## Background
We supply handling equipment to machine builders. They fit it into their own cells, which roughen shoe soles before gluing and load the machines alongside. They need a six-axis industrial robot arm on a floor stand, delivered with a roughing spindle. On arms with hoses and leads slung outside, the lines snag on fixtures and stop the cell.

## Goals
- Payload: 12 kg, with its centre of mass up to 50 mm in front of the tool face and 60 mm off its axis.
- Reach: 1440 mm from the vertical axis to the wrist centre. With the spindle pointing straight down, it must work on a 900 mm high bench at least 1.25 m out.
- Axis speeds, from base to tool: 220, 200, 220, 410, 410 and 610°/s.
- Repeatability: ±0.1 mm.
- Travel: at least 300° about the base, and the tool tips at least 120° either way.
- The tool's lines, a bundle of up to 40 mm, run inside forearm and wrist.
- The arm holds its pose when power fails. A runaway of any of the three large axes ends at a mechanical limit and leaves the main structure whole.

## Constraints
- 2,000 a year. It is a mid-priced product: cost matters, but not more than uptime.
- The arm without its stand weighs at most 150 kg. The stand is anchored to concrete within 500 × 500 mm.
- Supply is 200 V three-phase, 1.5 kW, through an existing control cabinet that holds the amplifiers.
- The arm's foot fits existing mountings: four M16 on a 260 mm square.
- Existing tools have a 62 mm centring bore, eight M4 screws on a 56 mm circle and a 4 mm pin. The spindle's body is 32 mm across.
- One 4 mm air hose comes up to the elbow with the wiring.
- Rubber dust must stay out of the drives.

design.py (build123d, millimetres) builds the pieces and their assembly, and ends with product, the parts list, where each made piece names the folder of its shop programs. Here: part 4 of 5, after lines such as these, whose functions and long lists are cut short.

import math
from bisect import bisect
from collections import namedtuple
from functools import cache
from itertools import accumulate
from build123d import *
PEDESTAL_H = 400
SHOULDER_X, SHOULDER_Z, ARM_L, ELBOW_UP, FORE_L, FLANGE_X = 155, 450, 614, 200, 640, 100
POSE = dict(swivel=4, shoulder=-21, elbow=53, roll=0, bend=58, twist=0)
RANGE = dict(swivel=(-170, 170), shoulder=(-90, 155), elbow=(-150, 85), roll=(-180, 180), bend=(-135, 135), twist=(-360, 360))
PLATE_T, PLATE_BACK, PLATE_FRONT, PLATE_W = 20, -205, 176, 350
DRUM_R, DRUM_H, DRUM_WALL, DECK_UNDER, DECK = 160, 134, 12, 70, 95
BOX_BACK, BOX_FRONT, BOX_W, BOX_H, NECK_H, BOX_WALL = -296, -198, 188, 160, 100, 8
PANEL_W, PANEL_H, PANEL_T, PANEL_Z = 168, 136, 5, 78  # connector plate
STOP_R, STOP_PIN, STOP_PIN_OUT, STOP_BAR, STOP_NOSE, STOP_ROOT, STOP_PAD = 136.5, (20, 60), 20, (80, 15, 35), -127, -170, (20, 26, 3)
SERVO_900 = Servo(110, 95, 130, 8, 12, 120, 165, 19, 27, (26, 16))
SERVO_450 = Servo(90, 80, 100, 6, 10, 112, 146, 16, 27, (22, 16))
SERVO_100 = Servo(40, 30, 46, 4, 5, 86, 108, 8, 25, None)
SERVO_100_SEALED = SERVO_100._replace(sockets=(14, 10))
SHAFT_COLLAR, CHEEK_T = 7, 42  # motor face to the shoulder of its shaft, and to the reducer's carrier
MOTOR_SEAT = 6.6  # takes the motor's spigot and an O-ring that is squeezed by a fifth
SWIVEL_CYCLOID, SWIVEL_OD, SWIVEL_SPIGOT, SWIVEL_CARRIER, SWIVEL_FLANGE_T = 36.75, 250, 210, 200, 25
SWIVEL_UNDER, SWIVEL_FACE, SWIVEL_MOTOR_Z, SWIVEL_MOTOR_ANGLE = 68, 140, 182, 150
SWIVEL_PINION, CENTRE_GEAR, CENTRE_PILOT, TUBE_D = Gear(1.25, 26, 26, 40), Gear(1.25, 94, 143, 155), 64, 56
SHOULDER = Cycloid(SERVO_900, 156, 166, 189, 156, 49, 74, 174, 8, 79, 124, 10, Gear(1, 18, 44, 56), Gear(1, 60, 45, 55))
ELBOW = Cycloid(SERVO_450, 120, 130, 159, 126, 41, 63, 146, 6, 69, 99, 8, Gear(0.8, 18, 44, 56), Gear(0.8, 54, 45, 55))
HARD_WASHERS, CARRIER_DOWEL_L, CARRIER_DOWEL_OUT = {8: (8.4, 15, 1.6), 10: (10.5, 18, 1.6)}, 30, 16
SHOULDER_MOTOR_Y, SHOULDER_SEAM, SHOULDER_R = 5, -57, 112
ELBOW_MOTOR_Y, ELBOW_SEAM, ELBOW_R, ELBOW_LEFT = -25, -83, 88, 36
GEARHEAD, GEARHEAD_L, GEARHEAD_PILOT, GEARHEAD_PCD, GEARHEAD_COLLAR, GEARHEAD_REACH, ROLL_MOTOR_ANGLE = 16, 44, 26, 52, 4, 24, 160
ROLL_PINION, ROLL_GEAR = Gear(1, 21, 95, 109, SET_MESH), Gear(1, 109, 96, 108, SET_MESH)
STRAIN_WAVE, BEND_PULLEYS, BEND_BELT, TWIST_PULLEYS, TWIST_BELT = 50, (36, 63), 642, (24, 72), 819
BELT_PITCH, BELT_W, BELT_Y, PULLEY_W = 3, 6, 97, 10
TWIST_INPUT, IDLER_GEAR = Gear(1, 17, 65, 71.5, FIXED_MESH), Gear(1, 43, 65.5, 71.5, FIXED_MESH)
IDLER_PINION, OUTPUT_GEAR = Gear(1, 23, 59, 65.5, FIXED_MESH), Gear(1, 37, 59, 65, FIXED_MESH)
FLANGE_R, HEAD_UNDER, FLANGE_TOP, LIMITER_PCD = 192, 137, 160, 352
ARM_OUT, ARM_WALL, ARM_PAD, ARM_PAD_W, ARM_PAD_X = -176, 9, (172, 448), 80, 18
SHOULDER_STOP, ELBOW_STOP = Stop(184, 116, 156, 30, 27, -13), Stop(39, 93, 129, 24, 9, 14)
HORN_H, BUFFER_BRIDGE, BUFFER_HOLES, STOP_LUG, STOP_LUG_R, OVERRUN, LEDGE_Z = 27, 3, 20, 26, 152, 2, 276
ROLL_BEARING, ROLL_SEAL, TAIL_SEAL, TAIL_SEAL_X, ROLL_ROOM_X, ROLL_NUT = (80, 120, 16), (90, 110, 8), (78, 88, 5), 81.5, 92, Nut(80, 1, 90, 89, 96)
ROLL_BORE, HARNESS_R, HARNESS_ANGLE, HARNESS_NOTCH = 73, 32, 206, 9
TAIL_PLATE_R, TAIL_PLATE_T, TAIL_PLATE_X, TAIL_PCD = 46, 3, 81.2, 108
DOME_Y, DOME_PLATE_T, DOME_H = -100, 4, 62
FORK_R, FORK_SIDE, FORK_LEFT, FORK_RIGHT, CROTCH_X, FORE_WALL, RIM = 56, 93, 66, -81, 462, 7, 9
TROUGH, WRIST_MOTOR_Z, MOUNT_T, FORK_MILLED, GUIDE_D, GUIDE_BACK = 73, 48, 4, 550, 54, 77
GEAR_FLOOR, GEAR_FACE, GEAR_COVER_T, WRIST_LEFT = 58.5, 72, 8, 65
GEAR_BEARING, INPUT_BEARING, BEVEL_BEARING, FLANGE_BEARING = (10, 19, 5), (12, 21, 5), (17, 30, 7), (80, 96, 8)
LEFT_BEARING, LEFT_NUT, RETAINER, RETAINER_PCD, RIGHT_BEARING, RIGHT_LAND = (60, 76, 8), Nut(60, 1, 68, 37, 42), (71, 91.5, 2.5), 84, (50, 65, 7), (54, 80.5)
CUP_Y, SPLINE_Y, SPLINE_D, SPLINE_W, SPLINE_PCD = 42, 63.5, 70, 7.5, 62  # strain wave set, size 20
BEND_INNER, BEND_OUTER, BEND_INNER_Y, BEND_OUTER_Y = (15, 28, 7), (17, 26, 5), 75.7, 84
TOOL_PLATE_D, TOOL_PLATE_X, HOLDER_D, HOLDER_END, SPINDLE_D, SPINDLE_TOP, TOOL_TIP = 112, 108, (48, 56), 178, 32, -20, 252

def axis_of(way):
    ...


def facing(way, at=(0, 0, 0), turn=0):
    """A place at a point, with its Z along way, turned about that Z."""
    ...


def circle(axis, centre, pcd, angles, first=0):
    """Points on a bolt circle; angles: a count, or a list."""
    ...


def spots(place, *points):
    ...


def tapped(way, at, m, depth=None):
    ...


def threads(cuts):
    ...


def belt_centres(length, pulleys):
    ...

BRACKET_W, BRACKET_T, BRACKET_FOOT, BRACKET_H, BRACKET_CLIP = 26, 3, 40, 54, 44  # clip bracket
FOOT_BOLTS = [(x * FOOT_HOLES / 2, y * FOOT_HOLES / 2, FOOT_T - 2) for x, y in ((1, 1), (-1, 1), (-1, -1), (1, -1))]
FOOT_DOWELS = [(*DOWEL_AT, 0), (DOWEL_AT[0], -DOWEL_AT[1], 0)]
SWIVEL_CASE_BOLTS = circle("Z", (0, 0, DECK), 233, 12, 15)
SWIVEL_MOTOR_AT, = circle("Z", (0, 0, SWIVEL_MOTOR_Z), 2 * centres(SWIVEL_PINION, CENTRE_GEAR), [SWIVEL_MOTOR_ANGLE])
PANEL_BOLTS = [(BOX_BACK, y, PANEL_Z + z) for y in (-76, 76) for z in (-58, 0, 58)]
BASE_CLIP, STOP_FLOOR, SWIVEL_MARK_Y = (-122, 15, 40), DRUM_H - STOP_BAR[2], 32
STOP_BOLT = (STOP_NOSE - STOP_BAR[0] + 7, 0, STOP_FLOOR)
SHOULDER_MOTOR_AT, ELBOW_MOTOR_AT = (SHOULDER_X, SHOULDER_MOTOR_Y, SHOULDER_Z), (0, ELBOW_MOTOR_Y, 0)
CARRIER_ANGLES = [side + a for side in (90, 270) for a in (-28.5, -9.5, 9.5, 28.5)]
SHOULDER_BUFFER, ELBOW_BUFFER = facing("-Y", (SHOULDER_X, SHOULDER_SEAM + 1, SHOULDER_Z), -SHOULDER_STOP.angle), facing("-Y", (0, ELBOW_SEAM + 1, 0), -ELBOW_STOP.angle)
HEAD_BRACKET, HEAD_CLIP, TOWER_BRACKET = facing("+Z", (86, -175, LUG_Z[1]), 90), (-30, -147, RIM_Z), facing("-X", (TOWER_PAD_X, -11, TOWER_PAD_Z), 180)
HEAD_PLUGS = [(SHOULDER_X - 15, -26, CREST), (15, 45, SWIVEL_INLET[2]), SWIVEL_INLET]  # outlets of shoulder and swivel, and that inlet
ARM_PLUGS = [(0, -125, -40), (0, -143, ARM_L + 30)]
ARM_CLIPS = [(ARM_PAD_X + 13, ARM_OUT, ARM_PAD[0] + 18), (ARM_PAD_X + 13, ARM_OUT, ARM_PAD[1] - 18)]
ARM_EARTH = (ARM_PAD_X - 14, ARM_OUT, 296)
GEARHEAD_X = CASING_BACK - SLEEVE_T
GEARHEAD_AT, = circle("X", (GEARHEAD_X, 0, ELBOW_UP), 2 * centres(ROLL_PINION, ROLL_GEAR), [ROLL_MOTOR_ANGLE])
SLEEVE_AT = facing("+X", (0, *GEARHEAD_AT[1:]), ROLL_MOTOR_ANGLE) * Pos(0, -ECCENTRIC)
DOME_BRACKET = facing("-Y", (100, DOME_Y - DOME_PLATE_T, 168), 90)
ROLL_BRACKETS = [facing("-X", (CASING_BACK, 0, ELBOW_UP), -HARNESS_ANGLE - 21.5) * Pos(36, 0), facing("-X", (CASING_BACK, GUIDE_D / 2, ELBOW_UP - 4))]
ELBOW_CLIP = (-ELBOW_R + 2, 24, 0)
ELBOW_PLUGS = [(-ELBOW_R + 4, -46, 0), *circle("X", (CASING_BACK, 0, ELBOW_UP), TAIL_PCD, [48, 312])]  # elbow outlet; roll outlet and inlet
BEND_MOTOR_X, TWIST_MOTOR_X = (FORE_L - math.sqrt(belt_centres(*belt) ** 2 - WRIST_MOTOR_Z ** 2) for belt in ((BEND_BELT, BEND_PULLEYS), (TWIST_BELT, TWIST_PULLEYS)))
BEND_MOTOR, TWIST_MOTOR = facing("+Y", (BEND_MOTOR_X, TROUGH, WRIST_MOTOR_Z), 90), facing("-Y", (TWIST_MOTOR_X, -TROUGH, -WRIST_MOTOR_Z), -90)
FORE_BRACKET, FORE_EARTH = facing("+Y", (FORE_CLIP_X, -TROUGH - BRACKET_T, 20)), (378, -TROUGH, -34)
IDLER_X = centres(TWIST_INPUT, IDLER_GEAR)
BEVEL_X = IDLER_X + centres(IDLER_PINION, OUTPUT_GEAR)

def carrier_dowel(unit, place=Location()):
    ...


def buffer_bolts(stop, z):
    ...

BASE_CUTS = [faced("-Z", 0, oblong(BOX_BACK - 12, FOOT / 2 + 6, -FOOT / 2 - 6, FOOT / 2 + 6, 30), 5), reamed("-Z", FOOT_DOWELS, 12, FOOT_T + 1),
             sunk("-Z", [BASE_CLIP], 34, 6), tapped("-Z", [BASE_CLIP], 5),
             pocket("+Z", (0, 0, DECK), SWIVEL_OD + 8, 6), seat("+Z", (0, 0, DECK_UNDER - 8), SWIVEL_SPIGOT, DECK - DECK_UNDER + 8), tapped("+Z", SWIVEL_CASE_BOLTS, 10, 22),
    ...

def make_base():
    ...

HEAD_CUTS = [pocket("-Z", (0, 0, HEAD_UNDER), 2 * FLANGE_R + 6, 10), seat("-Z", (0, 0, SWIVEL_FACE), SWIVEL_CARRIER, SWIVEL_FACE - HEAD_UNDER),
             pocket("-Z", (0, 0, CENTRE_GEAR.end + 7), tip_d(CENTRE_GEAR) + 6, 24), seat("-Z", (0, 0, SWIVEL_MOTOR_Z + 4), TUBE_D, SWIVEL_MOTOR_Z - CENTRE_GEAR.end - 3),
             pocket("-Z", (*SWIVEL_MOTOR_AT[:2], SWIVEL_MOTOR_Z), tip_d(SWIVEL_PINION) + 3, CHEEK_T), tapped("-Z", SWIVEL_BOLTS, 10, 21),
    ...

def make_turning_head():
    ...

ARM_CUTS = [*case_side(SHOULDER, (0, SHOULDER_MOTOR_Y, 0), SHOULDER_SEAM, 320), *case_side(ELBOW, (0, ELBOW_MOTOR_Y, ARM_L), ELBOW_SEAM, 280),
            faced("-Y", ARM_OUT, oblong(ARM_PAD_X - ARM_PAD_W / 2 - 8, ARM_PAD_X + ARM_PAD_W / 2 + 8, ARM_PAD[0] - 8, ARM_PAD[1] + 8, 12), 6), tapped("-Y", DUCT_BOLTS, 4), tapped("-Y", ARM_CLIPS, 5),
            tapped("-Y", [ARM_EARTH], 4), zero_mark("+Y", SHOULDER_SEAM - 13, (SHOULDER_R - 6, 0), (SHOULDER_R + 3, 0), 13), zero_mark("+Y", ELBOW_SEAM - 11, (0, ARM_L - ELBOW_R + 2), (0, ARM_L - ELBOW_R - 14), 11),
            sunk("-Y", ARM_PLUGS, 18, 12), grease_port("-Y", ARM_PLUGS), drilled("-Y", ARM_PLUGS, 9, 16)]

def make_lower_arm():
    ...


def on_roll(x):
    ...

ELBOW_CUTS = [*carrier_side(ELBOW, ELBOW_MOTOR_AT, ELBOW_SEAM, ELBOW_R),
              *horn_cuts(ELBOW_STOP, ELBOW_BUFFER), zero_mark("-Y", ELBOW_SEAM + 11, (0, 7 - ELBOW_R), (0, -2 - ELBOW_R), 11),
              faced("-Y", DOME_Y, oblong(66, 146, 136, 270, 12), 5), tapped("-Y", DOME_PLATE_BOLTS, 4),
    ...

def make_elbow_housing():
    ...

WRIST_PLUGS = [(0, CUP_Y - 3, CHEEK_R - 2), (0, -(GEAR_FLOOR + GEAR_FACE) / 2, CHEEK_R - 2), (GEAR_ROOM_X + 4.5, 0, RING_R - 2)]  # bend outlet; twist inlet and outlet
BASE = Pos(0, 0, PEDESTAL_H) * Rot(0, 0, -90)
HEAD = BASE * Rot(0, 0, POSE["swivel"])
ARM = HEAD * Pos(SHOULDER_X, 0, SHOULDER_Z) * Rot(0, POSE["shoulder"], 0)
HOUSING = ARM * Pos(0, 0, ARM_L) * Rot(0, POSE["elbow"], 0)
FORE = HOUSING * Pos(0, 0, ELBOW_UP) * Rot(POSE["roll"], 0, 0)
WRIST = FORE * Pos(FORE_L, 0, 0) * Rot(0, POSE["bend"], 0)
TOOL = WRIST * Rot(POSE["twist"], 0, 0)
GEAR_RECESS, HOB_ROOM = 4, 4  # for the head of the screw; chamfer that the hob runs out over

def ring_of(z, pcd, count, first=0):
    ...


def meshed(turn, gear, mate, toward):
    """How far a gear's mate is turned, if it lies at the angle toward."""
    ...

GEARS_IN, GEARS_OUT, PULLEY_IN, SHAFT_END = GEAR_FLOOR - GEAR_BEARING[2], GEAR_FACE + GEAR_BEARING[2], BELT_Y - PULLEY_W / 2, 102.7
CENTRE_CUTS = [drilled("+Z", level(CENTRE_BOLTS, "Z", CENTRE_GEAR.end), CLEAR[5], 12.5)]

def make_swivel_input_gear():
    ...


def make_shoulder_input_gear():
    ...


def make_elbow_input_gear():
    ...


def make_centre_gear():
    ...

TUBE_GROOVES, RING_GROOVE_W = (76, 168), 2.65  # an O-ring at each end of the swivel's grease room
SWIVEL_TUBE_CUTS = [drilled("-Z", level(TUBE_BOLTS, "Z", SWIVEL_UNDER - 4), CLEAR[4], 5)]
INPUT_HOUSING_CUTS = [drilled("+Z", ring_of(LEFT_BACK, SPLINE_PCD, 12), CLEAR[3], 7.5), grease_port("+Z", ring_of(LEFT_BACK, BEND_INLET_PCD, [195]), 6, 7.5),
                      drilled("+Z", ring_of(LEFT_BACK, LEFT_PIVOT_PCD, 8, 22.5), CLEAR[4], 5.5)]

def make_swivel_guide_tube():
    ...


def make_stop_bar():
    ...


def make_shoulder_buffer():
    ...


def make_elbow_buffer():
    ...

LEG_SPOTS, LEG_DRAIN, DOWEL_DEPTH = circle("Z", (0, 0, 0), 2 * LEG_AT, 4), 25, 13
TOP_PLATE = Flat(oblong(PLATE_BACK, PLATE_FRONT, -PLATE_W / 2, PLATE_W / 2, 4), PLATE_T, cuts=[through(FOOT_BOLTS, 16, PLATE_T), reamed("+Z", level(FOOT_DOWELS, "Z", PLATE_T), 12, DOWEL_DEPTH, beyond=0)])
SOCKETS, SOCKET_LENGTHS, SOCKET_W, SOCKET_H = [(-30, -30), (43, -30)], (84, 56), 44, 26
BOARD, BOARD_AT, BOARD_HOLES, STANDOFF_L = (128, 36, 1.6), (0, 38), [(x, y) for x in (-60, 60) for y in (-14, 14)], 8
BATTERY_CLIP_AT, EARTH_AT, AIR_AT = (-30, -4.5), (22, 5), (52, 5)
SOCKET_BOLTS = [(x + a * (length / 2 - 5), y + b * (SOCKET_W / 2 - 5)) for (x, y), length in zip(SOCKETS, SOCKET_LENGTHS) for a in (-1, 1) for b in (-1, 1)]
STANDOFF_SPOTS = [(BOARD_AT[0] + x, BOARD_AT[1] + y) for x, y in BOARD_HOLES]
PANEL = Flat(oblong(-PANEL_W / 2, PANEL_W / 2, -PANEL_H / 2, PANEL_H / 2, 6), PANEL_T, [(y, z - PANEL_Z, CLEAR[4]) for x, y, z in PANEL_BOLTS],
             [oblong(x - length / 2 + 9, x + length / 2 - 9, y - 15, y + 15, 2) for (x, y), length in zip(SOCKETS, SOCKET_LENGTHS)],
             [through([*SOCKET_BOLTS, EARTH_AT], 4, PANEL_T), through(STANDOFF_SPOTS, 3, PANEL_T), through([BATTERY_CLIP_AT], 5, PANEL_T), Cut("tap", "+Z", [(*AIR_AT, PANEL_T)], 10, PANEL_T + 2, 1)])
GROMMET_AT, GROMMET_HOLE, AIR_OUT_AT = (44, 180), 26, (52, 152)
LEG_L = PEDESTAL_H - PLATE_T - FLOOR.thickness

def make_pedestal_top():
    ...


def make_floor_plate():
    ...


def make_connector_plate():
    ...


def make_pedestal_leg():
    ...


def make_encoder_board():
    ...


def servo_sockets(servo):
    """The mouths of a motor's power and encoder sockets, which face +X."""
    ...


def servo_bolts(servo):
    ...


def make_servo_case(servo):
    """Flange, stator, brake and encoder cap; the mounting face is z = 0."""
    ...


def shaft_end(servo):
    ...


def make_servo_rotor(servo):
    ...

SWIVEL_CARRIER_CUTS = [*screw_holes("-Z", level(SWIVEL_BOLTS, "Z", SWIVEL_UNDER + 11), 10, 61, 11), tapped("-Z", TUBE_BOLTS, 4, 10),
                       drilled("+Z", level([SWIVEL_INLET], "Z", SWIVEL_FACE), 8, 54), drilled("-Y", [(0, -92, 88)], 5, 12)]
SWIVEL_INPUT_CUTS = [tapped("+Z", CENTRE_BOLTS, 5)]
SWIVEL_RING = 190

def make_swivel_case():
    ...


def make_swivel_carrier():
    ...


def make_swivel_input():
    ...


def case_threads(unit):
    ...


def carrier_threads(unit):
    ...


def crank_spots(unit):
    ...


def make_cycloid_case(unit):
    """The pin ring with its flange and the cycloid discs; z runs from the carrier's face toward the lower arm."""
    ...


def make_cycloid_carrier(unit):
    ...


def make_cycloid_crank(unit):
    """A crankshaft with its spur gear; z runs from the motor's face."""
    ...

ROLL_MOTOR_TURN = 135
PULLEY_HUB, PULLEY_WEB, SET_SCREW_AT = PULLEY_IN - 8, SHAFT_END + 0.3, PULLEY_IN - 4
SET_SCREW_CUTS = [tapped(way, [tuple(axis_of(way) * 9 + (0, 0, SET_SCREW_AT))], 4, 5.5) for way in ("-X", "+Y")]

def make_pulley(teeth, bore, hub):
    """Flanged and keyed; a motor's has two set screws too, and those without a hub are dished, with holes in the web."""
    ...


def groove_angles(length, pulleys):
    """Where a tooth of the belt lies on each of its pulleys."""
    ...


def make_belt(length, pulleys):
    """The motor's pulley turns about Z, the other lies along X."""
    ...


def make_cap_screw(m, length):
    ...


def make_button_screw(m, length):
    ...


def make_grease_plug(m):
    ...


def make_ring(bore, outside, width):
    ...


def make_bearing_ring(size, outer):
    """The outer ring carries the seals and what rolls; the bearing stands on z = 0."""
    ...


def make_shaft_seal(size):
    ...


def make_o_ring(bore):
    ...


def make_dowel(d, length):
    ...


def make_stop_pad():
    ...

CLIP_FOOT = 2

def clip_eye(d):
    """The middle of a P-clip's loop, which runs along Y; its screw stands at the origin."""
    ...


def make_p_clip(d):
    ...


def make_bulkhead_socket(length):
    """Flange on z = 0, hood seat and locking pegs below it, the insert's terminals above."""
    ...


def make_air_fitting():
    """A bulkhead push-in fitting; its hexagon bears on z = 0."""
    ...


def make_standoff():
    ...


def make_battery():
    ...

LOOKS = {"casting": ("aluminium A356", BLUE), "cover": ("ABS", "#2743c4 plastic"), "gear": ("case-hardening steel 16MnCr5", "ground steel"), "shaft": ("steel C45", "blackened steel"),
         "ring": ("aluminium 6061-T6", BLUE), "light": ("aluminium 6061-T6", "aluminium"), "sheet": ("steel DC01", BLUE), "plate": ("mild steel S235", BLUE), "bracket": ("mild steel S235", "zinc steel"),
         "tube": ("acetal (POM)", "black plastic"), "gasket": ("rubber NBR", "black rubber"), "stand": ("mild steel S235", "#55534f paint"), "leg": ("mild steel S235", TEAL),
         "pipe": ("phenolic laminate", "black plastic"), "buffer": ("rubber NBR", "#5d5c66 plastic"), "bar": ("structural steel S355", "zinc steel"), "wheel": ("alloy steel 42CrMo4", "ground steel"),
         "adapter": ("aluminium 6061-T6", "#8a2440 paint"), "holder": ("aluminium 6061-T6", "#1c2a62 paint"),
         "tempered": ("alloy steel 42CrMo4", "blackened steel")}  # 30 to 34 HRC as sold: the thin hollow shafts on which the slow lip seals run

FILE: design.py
SERVOS = {SERVO_900: ("AC servo motor 200 V 900 W, 5.7 N m, 17 N m peak, 5000 rpm, with 24 V brake 8 N m, absolute encoder and oil seal", 5600, 1500),
          SERVO_450: ("AC servo motor 200 V 450 W, 2.9 N m, 8.9 N m peak, 5000 rpm, with 24 V brake 4.5 N m, absolute encoder and oil seal", 3300, 900),
          SERVO_100: ("AC servo motor 200 V 100 W, 0.32 N m, 1.1 N m peak, 6000 rpm, with 24 V brake 0.38 N m and absolute encoder", 560, 140),
          SERVO_100_SEALED: ("AC servo motor 200 V 100 W, 0.32 N m, 1.1 N m peak, 6000 rpm, with 24 V brake 0.38 N m and absolute encoder, IP65 with round sockets", 590, 140)}
# The ball bearings have C3 clearance, since each has a pressed ring; the bevel pinion's is open, for the grease to pass
BEARINGS = {GEAR_BEARING: "ball bearing 6800 2RS C3, 10 x 19 x 5", BEVEL_BEARING: "ball bearing 6903 C3, 17 x 30 x 7", INPUT_BEARING: "ball bearing 6801 2RS C3, 12 x 21 x 5",
            BEND_INNER: "ball bearing 6902 2RS C3, 15 x 28 x 7", BEND_OUTER: "ball bearing 6803 2RS C3, 17 x 26 x 5", RIGHT_BEARING: "thin section bearing 50 x 65 x 7, radial, sealed, C3, 6.1 kN",
            LEFT_BEARING: "crossed roller bearing RA6008, bore 60, 76 across, 8 wide",
            ROLL_BEARING: "crossed roller bearing RB8016, bore 80, 120 across, 16 wide", FLANGE_BEARING: "crossed roller bearing RA8008, bore 80, 96 across, 8 wide"}

pieces, bodies, places = {}, {}, {}


def each(*names):
    """All copies of these pieces; a copy's own name stands for itself."""
    return [c for name in names for c in places if name in (c, c.rpartition("-")[0])]


def copies(name, shape, entry, on, at):
    """Lists a piece and its copies; on: their body, or one for each."""
    pieces[name], at = entry, [at] if isinstance(at, Location) else at
    for place, owner in zip(at, [on] * len(at) if isinstance(on, str) else on):
        copy = f"{name}-{len(each(name)) + 1}"
        places[copy] = place
        bodies.setdefault(owner, []).append(copy)
    return [place * shape for place in at]


def made(name, shape, look, on, at, cuts=(), turned_threads=()):
    return copies(name, shape, dict(folder=name.lower().replace(" ", "_"), material=LOOKS[look][0], finish=LOOKS[look][1], threads=[*threads(cuts), *turned_threads]), on, at)


def bought(name, shape, what, on, at, finish="bright steel", **more):
    return copies(name, shape, dict(bought=what, finish=finish, **more), on, at)


def heads(frame, way, points, lift=0):
    return [frame * facing(way, p) * Pos(0, 0, lift) for p in points]


def in_holes(frame, cut):
    return heads(frame, cut.way, cut.at)


def screws(name, m, length, on, at):
    return bought(name, make_cap_screw(m, length), f"ISO4762 M{m}x{length}", on, at, "blackened steel")


def buttons(name, length, on, at, m=4):
    return bought(name, make_button_screw(m, length), f"ISO7380 M{m}x{length}", on, at, "blackened steel")


def carrier_washers(name, unit, on, axis):
    return bought(name, make_ring(*HARD_WASHERS[unit.screw]), f"hardened washer ISO 7092 M{unit.screw}, 300 HV, steel", on, heads(axis, "+Z", ring_of(unit.screw + 1, unit.pcd, CARRIER_ANGLES)), "blackened steel")


def carrier_pin(name, unit, on, carrier):
    d = unit.screw + 2
    return bought(name, make_dowel(d, CARRIER_DOWEL_L), f"hardened dowel pin ISO 8734 {d} m6 x {CARRIER_DOWEL_L}", on, heads(carrier, "+Z", carrier_dowel(unit), -CARRIER_DOWEL_OUT), "ground steel", material="bearing steel")


def grease_plugs(name, m, on, at, finish):
    return bought(name, make_grease_plug(m), f"taper screw plug M{m}x1, steel, hexagon socket {m // 2}", on, at, finish, threads=[{"male": True, "d": m, "pitch": 1, "from": [0, 0, 0], "to": [0, 0, -0.8 * m]}])


def bearing(name, size, on, at):
    return bought(name, make_bearing_ring(size, name.endswith("outer ring")), BEARINGS[size], on, at, "ground steel", material="bearing steel")


def seal(name, size, on, at):
    return bought(name, make_shaft_seal(size), "rotary shaft seal {} x {} x {}, double lip, nbr".format(*size), on, at, "black rubber", material="rubber")

def o_ring(name, bore, on, at):
    return bought(name, make_o_ring(bore), f"ORING {bore}x2", on, at, "black rubber", material="rubber NBR")


def stator(name, servo, on, at):
    return bought(name, make_servo_case(servo), SERVOS[servo][0], on, at, "black paint", grams=SERVOS[servo][1])


def rotor(name, servo, on, at):
    return bought(name, make_servo_rotor(servo), SERVOS[servo][0], on, at, grams=SERVOS[servo][2], threads=threads(shaft_end(servo)))


def pulley(name, teeth, bore, hub, on, at):
    return bought(name, make_pulley(teeth, bore, hub), f"timing pulley HTD 3M, {teeth} teeth, 6 mm belt, bore {bore}", on, at, "aluminium", material="aluminium 6061", threads=threads(SET_SCREW_CUTS * (bore == SERVO_100.shaft)))


def belt(name, length, pulleys, at):
    return bought(name, make_belt(length, pulleys), f"timing belt round-tooth 3 mm pitch, 6 wide, endless, {length} long, {length // BELT_PITCH} teeth", "forearm", at, "black rubber", material="rubber", flexible=True)


def p_clips(name, d, on, at):
    return bought(name, make_p_clip(d), f"cushioned cable clip DIN 3016 for {d:g} mm, M5", on, at, "zinc steel", grams=round(3 + d / 3, 1))


def tapped_clips():
    return [c for c in each(*CLIPS) if c not in BRACKET_CLIPS]


def clip_screws(name, length, clips):
    return screws(name, 5, length, [on for c in clips for on in bodies if c in bodies[on]], [up(places[c], CLIP_FOOT) for c in clips])


def point(frame, *p):
    return [round(v, 3) for v in spots(frame, p)[0]]


def toward(frame, way):
    return [round(v, 6) for v in (frame * Pos(axis_of(way) if isinstance(way, str) else way)).position - frame.position]


def put(names, frame=None, way="+Z", travel=60):
    """A step of the order; with no frame, the copies come along their own Z."""
    found = [names] if names[0] == "@" else each(*names.split(", "))
    return {"put": found, "from": toward(frame or places[found[0]], way), "travel": travel}


def group(name, first, *steps):
    return {"group": name, "steps": [{"put": [first] if first[0] == "@" else each(*first.split(", "))}, *steps]}


def rings(name, k=1):
    return f"{name} outer ring-{k}, {name} inner ring-{k}"


def hinge(name, on, moves, place, way="+Z"):
    limits = {"range": [end - POSE[name] for end in RANGE[name]]} if name in RANGE else {}
    return {"name": name, "type": "hinge", "on": on, "moves": moves, "at": point(place, 0, 0, 0), "axis": toward(place, way), **limits}


# ================================================================ where the drives lie
S_RATIO, R_RATIO = CENTRE_GEAR.teeth / SWIVEL_PINION.teeth, ROLL_GEAR.teeth / ROLL_PINION.teeth
S_MOTOR = HEAD * facing("-Z", SWIVEL_MOTOR_AT, -SWIVEL_MOTOR_ANGLE - 90)
S_ROTOR = HEAD * facing("-Z", SWIVEL_MOTOR_AT, -meshed(0, CENTRE_GEAR, SWIVEL_PINION, SWIVEL_MOTOR_ANGLE))
L_AXIS, U_AXIS = HEAD * facing("-Y", SHOULDER_MOTOR_AT), HOUSING * facing("-Y", ELBOW_MOTOR_AT)
L_MOTOR, U_MOTOR, L_CARRIER, U_CARRIER = L_AXIS * Rot(0, 0, 90), U_AXIS * Rot(0, 0, 90), L_AXIS * Pos(0, 0, CHEEK_T), U_AXIS * Pos(0, 0, CHEEK_T)
L_CASE, U_CASE = ARM * facing("-Y", (0, SHOULDER_MOTOR_Y - CHEEK_T, 0)), ARM * facing("-Y", (0, ELBOW_MOTOR_Y - CHEEK_T, ARM_L))
L_CRANKS, U_CRANKS = ([axis * Pos(p) * Rot(0, 0, meshed(0, u.pinion, u.crank, a)) for p, a in zip(crank_spots(u), (0, 180))] for axis, u in ((L_AXIS, SHOULDER), (U_AXIS, ELBOW)))
R_FIXED, R_TURNING, R_GEARHEAD = HOUSING * facing("+X", on_roll(0)), FORE * facing("+X"), HOUSING * facing("+X", GEARHEAD_AT, ROLL_MOTOR_ANGLE)
R_OUTPUT = HOUSING * facing("+X", GEARHEAD_AT, meshed(POSE["roll"], ROLL_GEAR, ROLL_PINION, ROLL_MOTOR_ANGLE))
R_PINION, R_MOTOR = R_OUTPUT * Pos(0, 0, -GEARHEAD_X), R_GEARHEAD * Pos(0, 0, -GEARHEAD_L) * Rot(0, 0, ROLL_MOTOR_TURN)
B_FORK, T_FORK, B_WRIST = FORE * facing("+Y", (FORE_L, 0, 0)), FORE * facing("-Y", (FORE_L, 0, 0)), WRIST * facing("+Y")
B_MOTOR, T_MOTOR = FORE * BEND_MOTOR, FORE * TWIST_MOTOR
B_BELT, T_BELT = (motor * Pos(0, 0, -TROUGH) * Rot(0, 0, math.degrees(math.atan2(WRIST_MOTOR_Z, FORE_L - x))) for motor, x in ((B_MOTOR, BEND_MOTOR_X), (T_MOTOR, TWIST_MOTOR_X)))
(B_DRIVER, B_INPUT), (T_DRIVER, T_INPUT) = ([place * Pos(x, 0) * Rot(0, 0, a) for x, a in zip((0, belt_centres(*drive)), groove_angles(*drive))]
                                            for place, drive in ((B_BELT, (BEND_BELT, BEND_PULLEYS)), (T_BELT, (TWIST_BELT, TWIST_PULLEYS))))
T_SHAFTS = [WRIST * facing("-Y", (x, 0, 0), -90) for x in (0, IDLER_X, BEVEL_X)]
GEAR_BEARINGS = [shaft * Pos(0, 0, z) for z, shafts in ((GEARS_IN, T_SHAFTS[:2]), (GEAR_FACE, T_SHAFTS[1:])) for shaft in shafts]
INPUT_TURN = (T_SHAFTS[0].inverse() * T_INPUT).orientation.Z
IDLER_TURN = meshed(INPUT_TURN, TWIST_INPUT, IDLER_GEAR, 0)
OUTPUT_TURN = meshed(IDLER_TURN, IDLER_PINION, OUTPUT_GEAR, 0)
BEVEL_TURN = min((OUTPUT_TURN + k * 360 / OUTPUT_GEAR.teeth for k in range(OUTPUT_GEAR.teeth)), key=lambda a: abs(a % 30 - 15))
T_IDLER, T_BEVEL = T_SHAFTS[1] * Rot(0, 0, IDLER_TURN), T_SHAFTS[2] * Rot(0, 0, BEVEL_TURN)
T_FIXED, T_TURNING = WRIST * facing("+X"), TOOL * facing("+X")
PANEL_AT, DOME_PLATE_AT = BASE * facing("+X", (BOX_BACK - PANEL_T, 0, PANEL_Z)), HOUSING * Plane.XZ.offset(-DOME_Y).location
BOARD_PLACE = PANEL_AT * Pos(*BOARD_AT, PANEL_T + STANDOFF_L)
BUFFERS, BUFFER_BODIES, SLEEVE_PLACE = [HEAD * SHOULDER_BUFFER, HOUSING * ELBOW_BUFFER], ["head"] * 2 + ["elbow housing"] * 2, HOUSING * SLEEVE_AT
BUFFER_SCREWS = [h for place, stop in zip(BUFFERS, (SHOULDER_STOP, ELBOW_STOP)) for h in heads(place, "+Z", buffer_bolts(stop, HORN_H + BUFFER_BRIDGE))]
EARTHS, EARTH_BODIES = [PANEL_AT * Pos(*EARTH_AT, PANEL_T), ARM * facing("-Y", ARM_EARTH), FORE * facing("-Y", FORE_EARTH)], ["base", "lower arm", "forearm"]


def up(place, z):
    return place * Pos(0, 0, z)


def on_bracket(bracket, turn=0):
    return bracket * Plane((0, 0, BRACKET_CLIP), x_dir=(0, 0, -1), z_dir=(-1, 0, 0)).location * Rot(0, 0, turn)


BRACKETS = [HEAD * HEAD_BRACKET, HOUSING * DOME_BRACKET, *(HOUSING * b for b in ROLL_BRACKETS), HEAD * TOWER_BRACKET, FORE * FORE_BRACKET]
BRACKET_BODIES = ["head", *["elbow housing"] * 3, "head", "forearm"]
CLIPS = {"Trunk clip": (18, ["base", "head"], [BASE * facing("-Z", BASE_CLIP, 90), on_bracket(BRACKETS[4])]),
         "Battery clip": (14.5, ["base"], [PANEL_AT * Pos(*BATTERY_CLIP_AT, PANEL_T) * Rot(0, 0, 90)]),
         "Arm clip": (13, ["head", "lower arm", "lower arm", "elbow housing"], [on_bracket(BRACKETS[0], 55), *(ARM * facing("-Y", p, 90) for p in ARM_CLIPS), on_bracket(BRACKETS[1], -25)]),
         "Rim clip": (15, ["head"], [HEAD * facing("+Z", HEAD_CLIP, 25)]),
         "Branch clip": (8.5, ["elbow housing", "forearm"], [on_bracket(BRACKETS[2], -90), on_bracket(BRACKETS[5])]),
         "Lead clip": (6, ["elbow housing"], [HOUSING * facing("-X", ELBOW_CLIP, 90)]),
         "Tool clip": (4, ["elbow housing"], [on_bracket(BRACKETS[3], 90)])}
BRACKET_CLIPS = ["Arm clip-1", "Arm clip-4", "Branch clip-1", "Tool clip-1", "Trunk clip-2", "Branch clip-2"]
BATTERY_AT = CLIPS["Battery clip"][2][0] * Pos(clip_eye(14.5)) * Rot(90, 0, 0)
AIR_FITTINGS = [PANEL_AT * Pos(*AIR_AT, PANEL_T), DOME_PLATE_AT * Pos(*AIR_OUT_AT, DOME_PLATE_T)]
END_SCREWS = [up(B_INPUT, SPLINE_Y) * Rot(180, 0, 0), up(B_INPUT, PULLEY_WEB), up(T_INPUT, PULLEY_WEB)]
END_BODIES = ["bend input", "bend input", "twist input"]

S_REDUCER = "hollow cycloidal reducer 250 x 72, 36.75 to 1, 980 N m, with main bearings for 2450 N m tilt, seals and a grease way through the carrier"
L_REDUCER = "cycloidal reducer 189 x 74, 40 to 1 from its two crank gears, 784 N m, with main bearings for 2150 N m tilt and seal"
U_REDUCER = "cycloidal reducer 159 x 63, 40 to 1 from its two crank gears, 412 N m, with main bearings for 1660 N m tilt and seal"
R_REDUCER = "planetary gearbox 42 mm, 16 to 1, 18 N m, low backlash"
B_REDUCER = "strain wave reducer CSF-20-50, cup set with keyed hub, 25 N m"
BEVEL_SET = "of a matched bevel gear set, module 2, 12 and 50 teeth, 16MnCr5: generated, case-hardened to 60 HRC, seats ground, lapped as a pair"
NEEDLES = "drawn cup needle bearing HK0808, 8 x 12 x 8"
SPINDLE = "brushless spindle motor 32 mm, 48 V 150 W, 0.07 N m, 20000 rpm, sensorless, with 4 mm tool socket"


# ================================================================ wiring
# Rails, all from the controller's cabinet: 200 V three-phase, one amplifier a motor (swivel and elbow 3.8 A, 11 A peak; shoulder 7.1 A, 17 A peak;
# roll, bend and twist 0.9 A, 2.8 A peak); 24 V, 4 A for the six brakes, one output of 0.4 A each; 5 V, 1 A for the six encoders, one RS-485 pair each.
# Breaker and fuses are in the cabinet; two diodes and 100 ohms on the board guard the battery. Each motor and the connector plate have an earth wire,
# and one of 0.75 mm2 bonds lower arm and forearm: 0.08 ohm to the last stud. The encoder cables' screens go through the board to the plate and the socket.
# The cabinet's stop button opens the amplifiers' contactor and drops the brakes. Motors and brakes: power socket. Encoders: encoder socket,
# then the encoder board, which adds 3.6 V from the battery. Spindle: 48 V, 3.1 A from a driver of its own, by the tool lead.
# The power leads are loose fine-stranded single cores in a sleeve, as these bear the twist of swivel and roll. The wrist's harness plugs on under the elbow cover.
Motor = namedtuple("Motor", "copy place servo plugs exits wire brake_wire amps")
MOTORS = {"S": Motor("Swivel motor-1", S_MOTOR, SERVO_450, ("M17 6", "M12 8"), ("-Y", "-Y"), "AWG20", "AWG26", 3.8),
          "L": Motor("Shoulder motor-1", L_MOTOR, SERVO_900, ("M23 6", "M12 8"), ("+Z", "+Z"), "AWG16", "AWG26", 7.1),
          "U": Motor("Elbow motor-1", U_MOTOR, SERVO_450, ("M17 6", "M12 8"), ("+Z", "+Z"), "AWG20", "AWG26", 3.8),
          "R": Motor("Roll motor-1", R_MOTOR, SERVO_100_SEALED, ("M12 power 6", "M8 8"), ("+Z", "-Y"), "AWG22", "AWG22", 0.9),
          "B": Motor("Wrist motor-1", B_MOTOR, SERVO_100, ("Micro-Fit 2x3", "JST PA 7"), (None, None), "AWG24", "AWG26", 0.9),
          "T": Motor("Wrist motor-2", T_MOTOR, SERVO_100, ("Micro-Fit 2x3", "JST PA 7"), (None, None), "AWG24", "AWG26", 0.9)}
BOND = "0.75 mm2 flex green-yellow"


def end(on, by, frame, at, out, **ways):
    return {"on": on, "by": by, "at": point(frame, *at), "out": toward(frame, out), **{name: toward(frame, way) for name, way in ways.items()}}


def in_clip(copy):
    name, _, k = copy.rpartition("-")
    size, _, at = CLIPS[name]
    return {"by": copy, "at": point(at[int(k) - 1], *clip_eye(size)), "along": toward(at[int(k) - 1], "+Y")}


def breakout(frame, at, along):
    return {"at": point(frame, *at), "along": toward(frame, along)}


def led(frame, *points):
    return [point(frame, *p) for p in points]


def motor_ends(axis):
    motor = MOTORS[axis]
    return {f"{axis} {what}": end(motor.copy, plug, motor.place, at, "+X", **({"exit": way} if way else {"row": "+Y"})) | {"keyed": "by the axis letter on plug and socket"}
            for what, plug, at, way in zip(("power", "encoder"), motor.plugs, servo_sockets(motor.servo), motor.exits)}


def motor_wires(axis, phases, brake, earth=None):
    """Each of phases, brake and earth: the two ends, each with its first pin."""
    motor = MOTORS[axis]
    groups = ((phases, [(f"{axis}_{net}", f"{motor.wire} flex {colour}", motor.amps) for net, colour in zip("UVW", ("red", "white", "black"))]),
              (brake, [(f"24V_{axis}_BRAKE{pole}", f"{motor.brake_wire} flex {colour}", 0.4) for pole, colour in zip("+-", ("orange", "grey"))]),
              (earth, [("PE", f"{motor.wire} flex green-yellow", 0)]))
    return [[net, *(f"{name}.{pin + k}" for name, pin in ends), *rest] for ends, leads in groups if ends for k, (net, *rest) in enumerate(leads)]


def encoder_cable(axis, start, finish):
    """Three pairs, and the screen's drain wire."""
    cores = [("+5V", "red", 0.1), ("GND", "black", 0.1), (f"{axis}_DP", "blue", 0.02), (f"{axis}_DN", "white", 0.02), ("VBAT", "orange", 0.001), ("GND", "brown", 0.001), ("SCREEN", "grey", 0)]
    return {"kind": "7x0.08 screened twisted-pair torsion robot cable", "d": 3.2, "from": start[0], "to": finish[0], "cores": [[net, str(start[1] + k), str(finish[1] + k), *rest] for k, (net, *rest) in enumerate(cores)]}


def harnesses():
    inside, board = PANEL_T + 5, lambda ref: {"board": "Encoder board-1", "ref": ref}
    socket = lambda k, copy, columns: end(copy, "ferrule", PANEL_AT, (*SOCKETS[k], inside), "+Z") | {
        "pins": {str(4 * n + row + 1): point(PANEL_AT, SOCKETS[k][0] + x, SOCKETS[k][1] + 6.5 * (row - 1.5), inside) for n, x in enumerate(columns) for row in range(4)}}
    inline = lambda other, out: {f"wrist {what}": {"by": plug, "body": "elbow housing", "mates": f"{other}.wrist {what}", "at": point(HOUSING, 86, y, 236), "out": toward(HOUSING, out), "row": toward(HOUSING, "+Z"), "after": "Harness plate screw-1"}
                                 for what, plug, y in (("power", "Micro-Fit 2x6", -118), ("encoders", "DF11 2x7", -136))}
    sleeved = lambda *via, cover="sleeve": {"via": list(via), "cover": cover}
    ends = {"power": socket(0, "Power socket-1", [*(6.5 * k - 28 for k in range(7)), 20, 24, 28]),
            "earth": end("Earth screw-1", "ring M4", EARTHS[0], (0, 0, 0), (-0.8, -0.6, 0), row="+Z"), "arm earth": end("Link earth screw-1", "ring M4", ARM, ARM_EARTH, "-Z", row="-Y"),
            "air in": end("Air fitting-1", "fitting", AIR_FITTINGS[0], (0, 0, 12), "+Z"), "air out": end("Air fitting-2", "fitting", AIR_FITTINGS[1], (0, 0, 12), "+Z"), **inline("Wrist", "+X")}
    wires = [["PE", "power.28", "earth.1", "1.5 mm2 green-yellow"], ["PE", "power.27", "arm earth.1", BOND], ["PE", "arm earth.1", "wrist power.4", BOND]]
    cables = [{"kind": "PU air hose", "d": 4, "from": "air in", "to": "air out"}]
    wrist = {"name": "Wrist", "after": "Roll nut-1", "ends": {**inline("Arm", "-X"), "earth": end("Link earth screw-2", "ring M4", FORE, FORE_EARTH, "+Z", row="-Y")},
             "wires": [["PE", "wrist power.4", "earth.1", BOND]], "cables": []}
    for k, axis in enumerate(MOTORS):
        ends[f"{axis} board"] = board(f"J{k + 1}") | {"keyed": "by the axis letter on plug and socket"}
        plug, phases, brake, encoder = f"{axis} power", ("power", 4 * k + 1), ("power", 2 * k + 29), (f"{axis} board", 1)
        if axis in "BT":
            row = "BT".index(axis)
            parted_at = ("wrist power", 6 * row + 1), ("wrist power", 6 * row + 5), ("wrist encoders", 7 * row + 1)
            wires += motor_wires(axis, (phases, parted_at[0]), (brake, parted_at[1]))
            cables.append(encoder_cable(axis, encoder, parted_at[2]))
            wrist["ends"] |= motor_ends(axis)
            wrist["wires"] += motor_wires(axis, (parted_at[0], (plug, 1)), (parted_at[1], (plug, 5)), (("earth", 1), (plug, 4)))
            wrist["cables"].append(encoder_cable(axis, parted_at[2], (f"{axis} encoder", 1)))
        else:
            ends |= motor_ends(axis)
            leads, sheathed = motor_wires(axis, (phases, (plug, 1)), (brake, (plug, 5)), (("power", 4 * k + 4), (plug, 4))), 3 * (axis == "L")
            wires += leads[sheathed:]
            cables += [{"kind": "1x1.5 torsion robot cable", "from": "power", "to": plug, "cores": [[net, a.split(".")[1], b.split(".")[1], wire.split()[-1], amps]]} for net, a, b, wire, amps in leads[:sheathed]]
            cables.append(encoder_cable(axis, encoder, (f"{axis} encoder", 1)))
    holds = {c: in_clip(c) for c in each("Trunk clip", "Arm clip", "Rim clip", "Lead clip-1")}
    holds |= {"box": breakout(BASE, (-178, 0, 36), "+X"), "head": breakout(HEAD, (-30, -125, 302), (-0.5, 0.87, 0)), "duct": breakout(ARM, (ARM_PAD_X - 1, ARM_OUT - 8.5, 245), "+Z"),
              "casing": breakout(HOUSING, (40, -78, 172), (-0.4, 0.9, 0))}
    # The leads in the connector box lie in loops, so that the plate can be laid down in front of it with everything plugged in.
    runs = [sleeved("power", 235, *led(BASE, (-246, -52, 58), (-238, -40, 100), (-240, 4, 84), (-232, 8, 40)), "box"), ["air in", 235, *led(BASE, (-238, 62, 104), (-240, 76, 60), (-262, 50, 22), (-225, 16, 22)), "box"],
            ["power", 80, *led(PANEL_AT, (-15, -14, 30), (2, -10, 14)), "earth"],
            *[[f"{axis} board", 245, *led(BASE, *((x, 15 * k - 37.5, z) for x, z in ((-232, 124), (-236, 92), (-266, 62), (-246, 22)))), "box"] for k, axis in enumerate(MOTORS)], ["box", 58, "Trunk clip-1"],
            sleeved("Trunk clip-1", 535, *led(BASE, (-55, -4, 18), (4, -12, 22), (10, 0, 62)), *led(HEAD, (0, 0, 130), (0, 0, 300)), "Trunk clip-2"),
            sleeved("Trunk clip-2", 365, *led(HEAD, (-28, -28, 468), (-58, -58, 420), (-52, -74, 320), (-40, -92, 262)), "Rim clip-1"),
            sleeved("Trunk clip-2", 135, *led(HEAD, (20, 25, 462)), "L power"), ["Trunk clip-2", 205, *led(HEAD, (12, 30, 478), (35, 100, 478)), "L encoder"],
            sleeved("Rim clip-1", 125, *led(HEAD, (-4, -170, 272)), "head"), sleeved("head", 115, "S power"), ["head", 120, "S encoder"],
            sleeved("Rim clip-1", 150, *led(HEAD, (35, -182, 245)), "Arm clip-1", 425, *led(ARM, (10, -190, 0)), "Arm clip-2", cover="grey sleeve"),
            sleeved("Arm clip-2", 56, "duct", 186, "Arm clip-3", cover="grey sleeve") | {"in": "Cable cover-1"}, ["duct", 46, "arm earth"],
            sleeved("Arm clip-3", 410, *led(ARM, (45, -190, ARM_L - 10)), "Arm clip-4", cover="grey sleeve"),
            ["Arm clip-4", 152, *led(HOUSING, (92, -134, 200), (62, -150, 188), (53, -140, 158)), "air out"],
            ["Arm clip-4", 90, *led(HOUSING, (112, -120, 214)), "wrist power"], ["Arm clip-4", 95, *led(HOUSING, (113, -130, 212)), "wrist encoders"],
            sleeved("Arm clip-4", 175, *led(HOUSING, (96, -130, 208), (62, -138, 200), (45, -120, 176), (GROMMET_AT[0], DOME_Y, GROMMET_AT[1] - 5)), "casing"),
            sleeved("casing", 275, *led(HOUSING, (-25, -45, 125), (-88, -25, 40)), "Lead clip-1", 42, "U power"), ["Lead clip-1", 80, *led(HOUSING, (-92, 66, 22)), "U encoder"],
            sleeved("casing", 95, "R power"), ["casing", 170, *led(HOUSING, (5, -58, 160), (-45, -92, 160)), "R encoder"]]
    wrist["holds"] = {"dome": breakout(HOUSING, (44, -130, 208), (0, 0.3, -0.95)), "Branch clip-1": in_clip("Branch clip-1") | {"after": "Harness plate screw-1"}, "Branch clip-2": in_clip("Branch clip-2")}
    # The roll twists the loose cores in their greased sleeve over the 370 mm between the two clips; their slack lies in a bow under the guide tube. The motors' leads reach out through their bays.
    to_bend, to_twist = led(FORE, (438, -36, 26), (442, 10, 36), (441, 50, 50), (442, 22, 66)), led(FORE, (440, -44, -14), (395, -20, -48))
    wrist["runs"] = [["wrist power", 50, "dome"], ["wrist encoders", 52, "dome"],
                     sleeved("dome", 180, *led(HOUSING, (GROMMET_AT[0], DOME_Y, GROMMET_AT[1] + 5), (22, -80, 186), (-8, -62, 184), (0, -33, 185)), "Branch clip-1"),
                     sleeved("Branch clip-1", 420, *led(FORE, *(p for x, lay in ((TAIL_PLATE_X, 10), (130, 35), (185, 60)) for p in circle("X", (x, 0, 0), 2 * HARNESS_R, [HARNESS_ANGLE + lay])),
                                                        (230, -8, -36), (262, -35, -4), (295, -28, 28), (345, -40, 28)), "Branch clip-2"),
                     ["Branch clip-2", 105, *led(FORE, (432, -52, 4), (400, -66, -2)), "earth"],
                     sleeved("Branch clip-2", 205, *to_bend, "B power"), ["Branch clip-2", 230, *to_bend, "B encoder"],
                     sleeved("Branch clip-2", 185, *to_twist, "T power"), ["Branch clip-2", 210, *to_twist, "T encoder"]]
    signals = [("+5V", "red", 0.7), ("GND", "black", 0.7), *((f"{axis}_{line}", colour, 0.02) for axis in MOTORS for line, colour in (("DP", "blue"), ("DN", "white"))), ("SCREEN", "grey", 0)]
    return [{"name": "Arm", "after": "Harness plate screw-1", "ends": ends, "holds": holds, "runs": runs, "wires": wires, "cables": cables}, wrist,
            {"name": "Encoder link", "after": "Board screw-1", "ends": {"socket": socket(1, "Encoder socket-1", range(-10, 11, 5)), "board": board("J7")}, "runs": [["socket", 108, *led(PANEL_AT, (38, 0, 58)), "board"]],
             "cables": [{"kind": "15x0.08 screened twisted-pair cable", "d": 5, "from": "socket", "to": "board", "cores": [[net, str(n), str(n), *rest] for n, (net, *rest) in enumerate(signals, 1)]}]},
            {"name": "Battery lead", "after": "Board screw-1", "ends": {"cell": end("Encoder battery-1", "lead", BATTERY_AT, (0, 0, 25), "+Z"), "board": board("J8")},
             "runs": [["cell", 45, *led(PANEL_AT, (4, 16, 32)), "board"]], "wires": [["CELL1", "cell.1", "board.1", "AWG26 red", 0.01], ["GND", "cell.2", "board.2", "AWG26 black", 0.01]]},
            {"name": "Tool lead", "after": "Holder screw-1", "holds": {"clip": in_clip("Tool clip-1")},
             "ends": {"spindle": end("Spindle body-1", "lead", T_TURNING, (0, 0, SPINDLE_TOP), "-Z"), "driver": {"by": "open", "body": "elbow housing", "at": point(HOUSING, -72, -65, -220), "out": toward(HOUSING, (-0.4, 0, 0.92))}},
             "runs": [sleeved("spindle", 700, *led(FORE, (585, 0, 50), (CROTCH_X + 20, 0, 5), (350, 0, 0), (150, 12, 6)), "clip",
                              530, *led(HOUSING, (-30, 12, 180), (-112, -14, 70), (-124, -48, -30), (-106, -64, -130)), "driver")],
             "wires": [[f"48V_SPINDLE_{p}", f"spindle.{n}", f"driver.{n}", f"AWG20 flex {c}", 3.1] for n, (p, c) in enumerate(zip("UVW", ("red", "white", "black")), 1)]}]


if __name__ == "__main__":
    assembly = Compound(children=[
        *made("Floor plate", make_floor_plate(), "stand", "base", up(BASE, -PEDESTAL_H)),  # Floor plate
        *made("Pedestal leg", make_pedestal_leg(), "leg", "base", heads(BASE, "+Z", LEG_SPOTS, -PLATE_T - LEG_L)),  # Pedestal leg
        *made("Pedestal top", make_pedestal_top(), "stand", "base", up(BASE, -PLATE_T), TOP_PLATE.cuts),  # Pedestal top
        *made("Base", make_base(), "casting", "base", BASE, BASE_CUTS),  # Base
        *bought("Foot dowel", make_dowel(12, 30), "ISO2338 12x30", "base", heads(BASE, "+Z", FOOT_DOWELS, -DOWEL_DEPTH)),  # Foot dowel
        *bought("Foot washer", make_ring(17, 30, 3), "ISO7089 M16", "base", heads(BASE, "+Z", FOOT_BOLTS), "blackened steel"),  # Foot washer
        *screws("Foot bolt", 16, 40, "base", heads(BASE, "+Z", FOOT_BOLTS, 3)),  # Foot bolt
        *made("Connector plate", make_connector_plate(), "plate", "base", PANEL_AT, PANEL.cuts),  # Connector plate
        *screws("Connector plate screw", 4, 12, "base", heads(BASE, "-X", PANEL_BOLTS, PANEL_T)),  # Connector plate screw
        *bought("Power socket", make_bulkhead_socket(SOCKET_LENGTHS[0]), "heavy-duty modular bulkhead connector, 28 pins 400 V 20 A, and a module of its own with 12 pins for the brakes, finger-safe terminals sunk in the inserts", "base", PANEL_AT * Pos(*SOCKETS[0]), "grey paint", grams=190),  # Power socket
        *bought("Encoder socket", make_bulkhead_socket(SOCKET_LENGTHS[1]), "heavy-duty bulkhead connector, 20 pins, screened, keyed, 50 V 5 A", "base", PANEL_AT * Pos(*SOCKETS[1]), "grey paint", grams=120),  # Encoder socket
        *screws("Socket screw", 4, 8, "base", heads(PANEL_AT, "-Z", [(*p, -4) for p in SOCKET_BOLTS])),  # Socket screw
        *bought("Earth washer", make_ring(4.3, 8, 0.5), "serrated lock washer DIN 6798 A 4.3, steel", EARTH_BODIES, [up(p, 0.8) for p in EARTHS]),  # Earth washer
        *screws("Earth screw", 4, 6, "base", up(EARTHS[0], 1.3)),  # Earth screw
        *screws("Link earth screw", 4, 8, EARTH_BODIES[1:], [up(p, 1.3) for p in EARTHS[1:]]),  # Link earth screw
        *bought("Board standoff", make_standoff(), "hexagon standoff M3 x 8, male and female, brass", "base", heads(PANEL_AT, "+Z", [(*p, PANEL_T) for p in STANDOFF_SPOTS]), "brass",
                threads=[{"male": True, "d": 3, "pitch": 0.5, "from": [0, 0, 0], "to": [0, 0, -5]}, *threads([tapped("+Z", [(0, 0, STANDOFF_L)], 3, 5.5)])]),  # Board standoff
        *copies("Encoder board", make_encoder_board(), dict(folder="encoder_board", material="FR4", finish="green plastic"), "base", BOARD_PLACE),  # Encoder board
        *screws("Board screw", 3, 6, "base", heads(BOARD_PLACE, "+Z", [(*p, BOARD[2]) for p in BOARD_HOLES])),  # Board screw
        *bought("Encoder battery", make_battery(), "primary lithium thionyl chloride cell ER14505, 3.6 V 2.4 Ah, with leads", "base", BATTERY_AT, "purple plastic", grams=19),  # Encoder battery
        *bought("Air fitting", make_air_fitting(), "bulkhead push-in fitting M10x1 for 4 mm hose", ["base", "elbow housing"], AIR_FITTINGS, "nickel", grams=12, threads=[{"male": True, "d": 10, "pitch": 1, "from": [0, 0, 0], "to": [0, 0, -9]}]),  # Air fitting

        *bought("Swivel reducer case", make_swivel_case(), S_REDUCER, "base", BASE, "grey steel", grams=7000),  # Swivel reducer case
        *bought("Swivel reducer carrier", make_swivel_carrier(), S_REDUCER, "head", HEAD, "grey steel", grams=11000, threads=threads(SWIVEL_CARRIER_CUTS)),  # Swivel reducer carrier
        *bought("Swivel reducer input", make_swivel_input(), S_REDUCER, "centre gear", HEAD, grams=1500, threads=threads(SWIVEL_INPUT_CUTS)),  # Swivel reducer input
        *screws("Swivel case screw", 10, 45, "base", heads(BASE, "+Z", SWIVEL_CASE_BOLTS, SWIVEL_FLANGE_T)),  # Swivel case screw
        *made("Centre gear", make_centre_gear(), "gear", "centre gear", HEAD),  # Centre gear
        *screws("Centre gear screw", 5, 20, "centre gear", in_holes(HEAD, CENTRE_CUTS[0])),  # Centre gear screw
        *o_ring("Swivel O-ring", SWIVEL_RING, "head", up(HEAD, SWIVEL_FACE - 0.8)),  # Swivel O-ring
        *made("Turning head", make_turning_head(), "casting", "head", HEAD, HEAD_CUTS),  # Turning head
        *screws("Swivel carrier screw", 10, 80, "head", in_holes(HEAD, SWIVEL_CARRIER_CUTS[0])),  # Swivel carrier screw
        *made("Swivel guide tube", make_swivel_guide_tube(), "tube", "head", HEAD),  # Swivel guide tube
        *o_ring("Guide tube O-ring", TUBE_D - 3.6, "head", [up(HEAD, z + RING_GROOVE_W / 2) for z in TUBE_GROOVES]),  # Guide tube O-ring
        *screws("Swivel tube screw", 4, 12, "head", in_holes(HEAD, SWIVEL_TUBE_CUTS[0])),  # Swivel tube screw
        *o_ring("Motor O-ring", SERVO_450.spigot - 4, ["head", "elbow housing"], [up(m, MOTOR_SEAT - 0.8) for m in (S_MOTOR, U_MOTOR)]),  # Motor O-ring
        *stator("Swivel motor", SERVO_450, "head", S_MOTOR),  # Swivel motor
        *rotor("Swivel motor rotor", SERVO_450, "swivel rotor", S_ROTOR),  # Swivel motor rotor

        *made("Swivel input gear", make_swivel_input_gear(), "gear", "swivel rotor", S_ROTOR),  # Swivel input gear
        *screws("Swivel gear screw", 5, 20, "swivel rotor", up(S_ROTOR, SWIVEL_PINION.end - GEAR_RECESS)),  # Swivel gear screw
        *screws("Swivel motor screw", 6, 20, "head", heads(S_MOTOR, "-Z", servo_bolts(SERVO_450))),  # Swivel motor screw
        *bought("Stop pin", make_dowel(*STOP_PIN), "hardened dowel pin ISO 8734 20 m6 x 60", "head", HEAD * Pos(STOP_R, 0, HEAD_UNDER - STOP_PIN_OUT), "ground steel", material="bearing steel"),  # Stop pin
        *made("Stop bar", make_stop_bar(), "bar", "base", BASE * Pos(STOP_NOSE, 0, STOP_FLOOR)),  # Stop bar
        *bought("Stop pad", make_stop_pad(), "self-adhesive polyurethane pad 26 x 20 x 3, 90 Shore A", "base",
                [BASE * facing(way, (STOP_NOSE - STOP_PAD[0] / 2, side * STOP_BAR[1] / 2, DRUM_H - STOP_PAD[1] / 2)) for way, side in (("+Y", 1), ("-Y", -1))], "#5d5c66 plastic", grams=2),  # Stop pad
        *screws("Stop bar screw", 6, 45, "base", heads(BASE, "+Z", [STOP_BOLT], STOP_BAR[2])),  # Stop bar screw
        *made("Shoulder buffer", make_shoulder_buffer(), "buffer", "head", BUFFERS[0]),  # Shoulder buffer
        *made("Elbow buffer", make_elbow_buffer(), "buffer", "elbow housing", BUFFERS[1]),  # Elbow buffer
        *bought("Buffer washer", make_ring(6.4, 18, 1.6), "large washer ISO 7093 M6, steel", BUFFER_BODIES, BUFFER_SCREWS),  # Buffer washer
        *buttons("Buffer screw", 16, BUFFER_BODIES, [up(p, 1.6) for p in BUFFER_SCREWS], 6),  # Buffer screw

        *bought("Shoulder reducer carrier", make_cycloid_carrier(SHOULDER), L_REDUCER, "head", L_CARRIER, "grey steel", grams=5400, threads=threads(carrier_threads(SHOULDER))),  # Shoulder reducer carrier
        *bought("Shoulder reducer case", make_cycloid_case(SHOULDER), L_REDUCER, "lower arm", L_CASE, "grey steel", grams=3200, threads=threads(case_threads(SHOULDER))),  # Shoulder reducer case
        *bought("Shoulder reducer crank", make_cycloid_crank(SHOULDER), L_REDUCER, ["shoulder crank 1", "shoulder crank 2"], L_CRANKS, grams=350),  # Shoulder reducer crank
        *o_ring("Shoulder carrier O-ring", SHOULDER.carrier - 10, "head", up(L_CARRIER, 0.8)),  # Shoulder carrier O-ring
        *o_ring("Shoulder case O-ring", SHOULDER.spigot + 2, "lower arm", up(L_CASE, SHOULDER.seat - 0.8)),  # Shoulder case O-ring
        *carrier_pin("Shoulder carrier dowel", SHOULDER, "head", L_CARRIER),  # Shoulder carrier dowel
        *carrier_washers("Shoulder carrier washer", SHOULDER, "head", L_AXIS),  # Shoulder carrier washer
        *screws("Shoulder carrier screw", 10, 50, "head", heads(L_AXIS, "-Z", ring_of(SHOULDER.screw + 1, SHOULDER.pcd, CARRIER_ANGLES))),  # Shoulder carrier screw
        *o_ring("Shoulder motor O-ring", SERVO_900.spigot - 4, "head", up(L_MOTOR, MOTOR_SEAT - 0.8)),  # Shoulder motor O-ring
        *stator("Shoulder motor", SERVO_900, "head", L_MOTOR),  # Shoulder motor
        *rotor("Shoulder motor rotor", SERVO_900, "shoulder rotor", L_AXIS),  # Shoulder motor rotor
        *made("Shoulder input gear", make_shoulder_input_gear(), "gear", "shoulder rotor", L_AXIS),  # Shoulder input gear
        *screws("Shoulder gear screw", 5, 40, "shoulder rotor", up(L_AXIS, SHOULDER.pinion.end)),  # Shoulder gear screw
        *screws("Shoulder motor screw", 8, 25, "head", heads(L_MOTOR, "-Z", servo_bolts(SERVO_900))),  # Shoulder motor screw
        *made("Lower arm", make_lower_arm(), "casting", "lower arm", ARM, ARM_CUTS),  # Lower arm
        *screws("Shoulder case screw", 8, 45, "lower arm", heads(L_CASE, "+Z", case_threads(SHOULDER)[0].at, SHOULDER.head - SHOULDER.seat)),  # Shoulder case screw

        *made("Elbow housing", make_elbow_housing(), "casting", "elbow housing", HOUSING, ELBOW_CUTS),  # Elbow housing
        *bought("Elbow reducer carrier", make_cycloid_carrier(ELBOW), U_REDUCER, "elbow housing", U_CARRIER, "grey steel", grams=3600, threads=threads(carrier_threads(ELBOW))),  # Elbow reducer carrier
        *bought("Elbow reducer case", make_cycloid_case(ELBOW), U_REDUCER, "lower arm", U_CASE, "grey steel", grams=2200, threads=threads(case_threads(ELBOW))),  # Elbow reducer case
        *bought("Elbow reducer crank", make_cycloid_crank(ELBOW), U_REDUCER, ["elbow crank 1", "elbow crank 2"], U_CRANKS, grams=230),  # Elbow reducer crank
        *o_ring("Elbow carrier O-ring", ELBOW.carrier - 10, "elbow housing", up(U_CARRIER, 0.8)),  # Elbow carrier O-ring
        *o_ring("Elbow case O-ring", ELBOW.spigot + 2, "lower arm", up(U_CASE, ELBOW.seat - 0.8)),  # Elbow case O-ring
        *carrier_pin("Elbow carrier dowel", ELBOW, "elbow housing", U_CARRIER),  # Elbow carrier dowel
        *carrier_washers("Elbow carrier washer", ELBOW, "elbow housing", U_AXIS),  # Elbow carrier washer
        *screws("Elbow carrier screw", 8, 45, "elbow housing", heads(U_AXIS, "-Z", ring_of(ELBOW.screw + 1, ELBOW.pcd, CARRIER_ANGLES))),  # Elbow carrier screw
        *stator("Elbow motor", SERVO_450, "elbow housing", U_MOTOR),  # Elbow motor
        *rotor("Elbow motor rotor", SERVO_450, "elbow rotor", U_AXIS),  # Elbow motor rotor
        *made("Elbow input gear", make_elbow_input_gear(), "gear", "elbow rotor", U_AXIS),  # Elbow input gear
        *screws("Elbow gear screw", 5, 40, "elbow rotor", up(U_AXIS, ELBOW.pinion.end)),  # Elbow gear screw
        *screws("Elbow motor screw", 6, 20, "elbow housing", heads(U_MOTOR, "-Z", servo_bolts(SERVO_450))),  # Elbow motor screw
        *screws("Elbow case screw", 6, 40, "lower arm", heads(U_CASE, "+Z", case_threads(ELBOW)[0].at, ELBOW.head - ELBOW.seat)),  # Elbow case screw
        *grease_plugs("Grease plug", 10, ["head"] * 3 + ["lower arm"] * 2 + ["elbow housing"] * 3,
                      heads(HEAD, "+Z", HEAD_PLUGS, 1) + heads(ARM, "-Y", ARM_PLUGS, 1) + heads(HOUSING, "-X", ELBOW_PLUGS, 1), "blackened steel"),  # Grease plug
        *grease_plugs("Wrist grease plug", 6, ["wrist"] * 3 + ["forearm"], heads(WRIST, "+Z", WRIST_PLUGS, 0.5) + in_holes(B_FORK, INPUT_HOUSING_CUTS[1]), "zinc steel"),  # Wrist grease plug

        *stator("Roll motor", SERVO_100_SEALED, "elbow housing", R_MOTOR),  # Roll motor
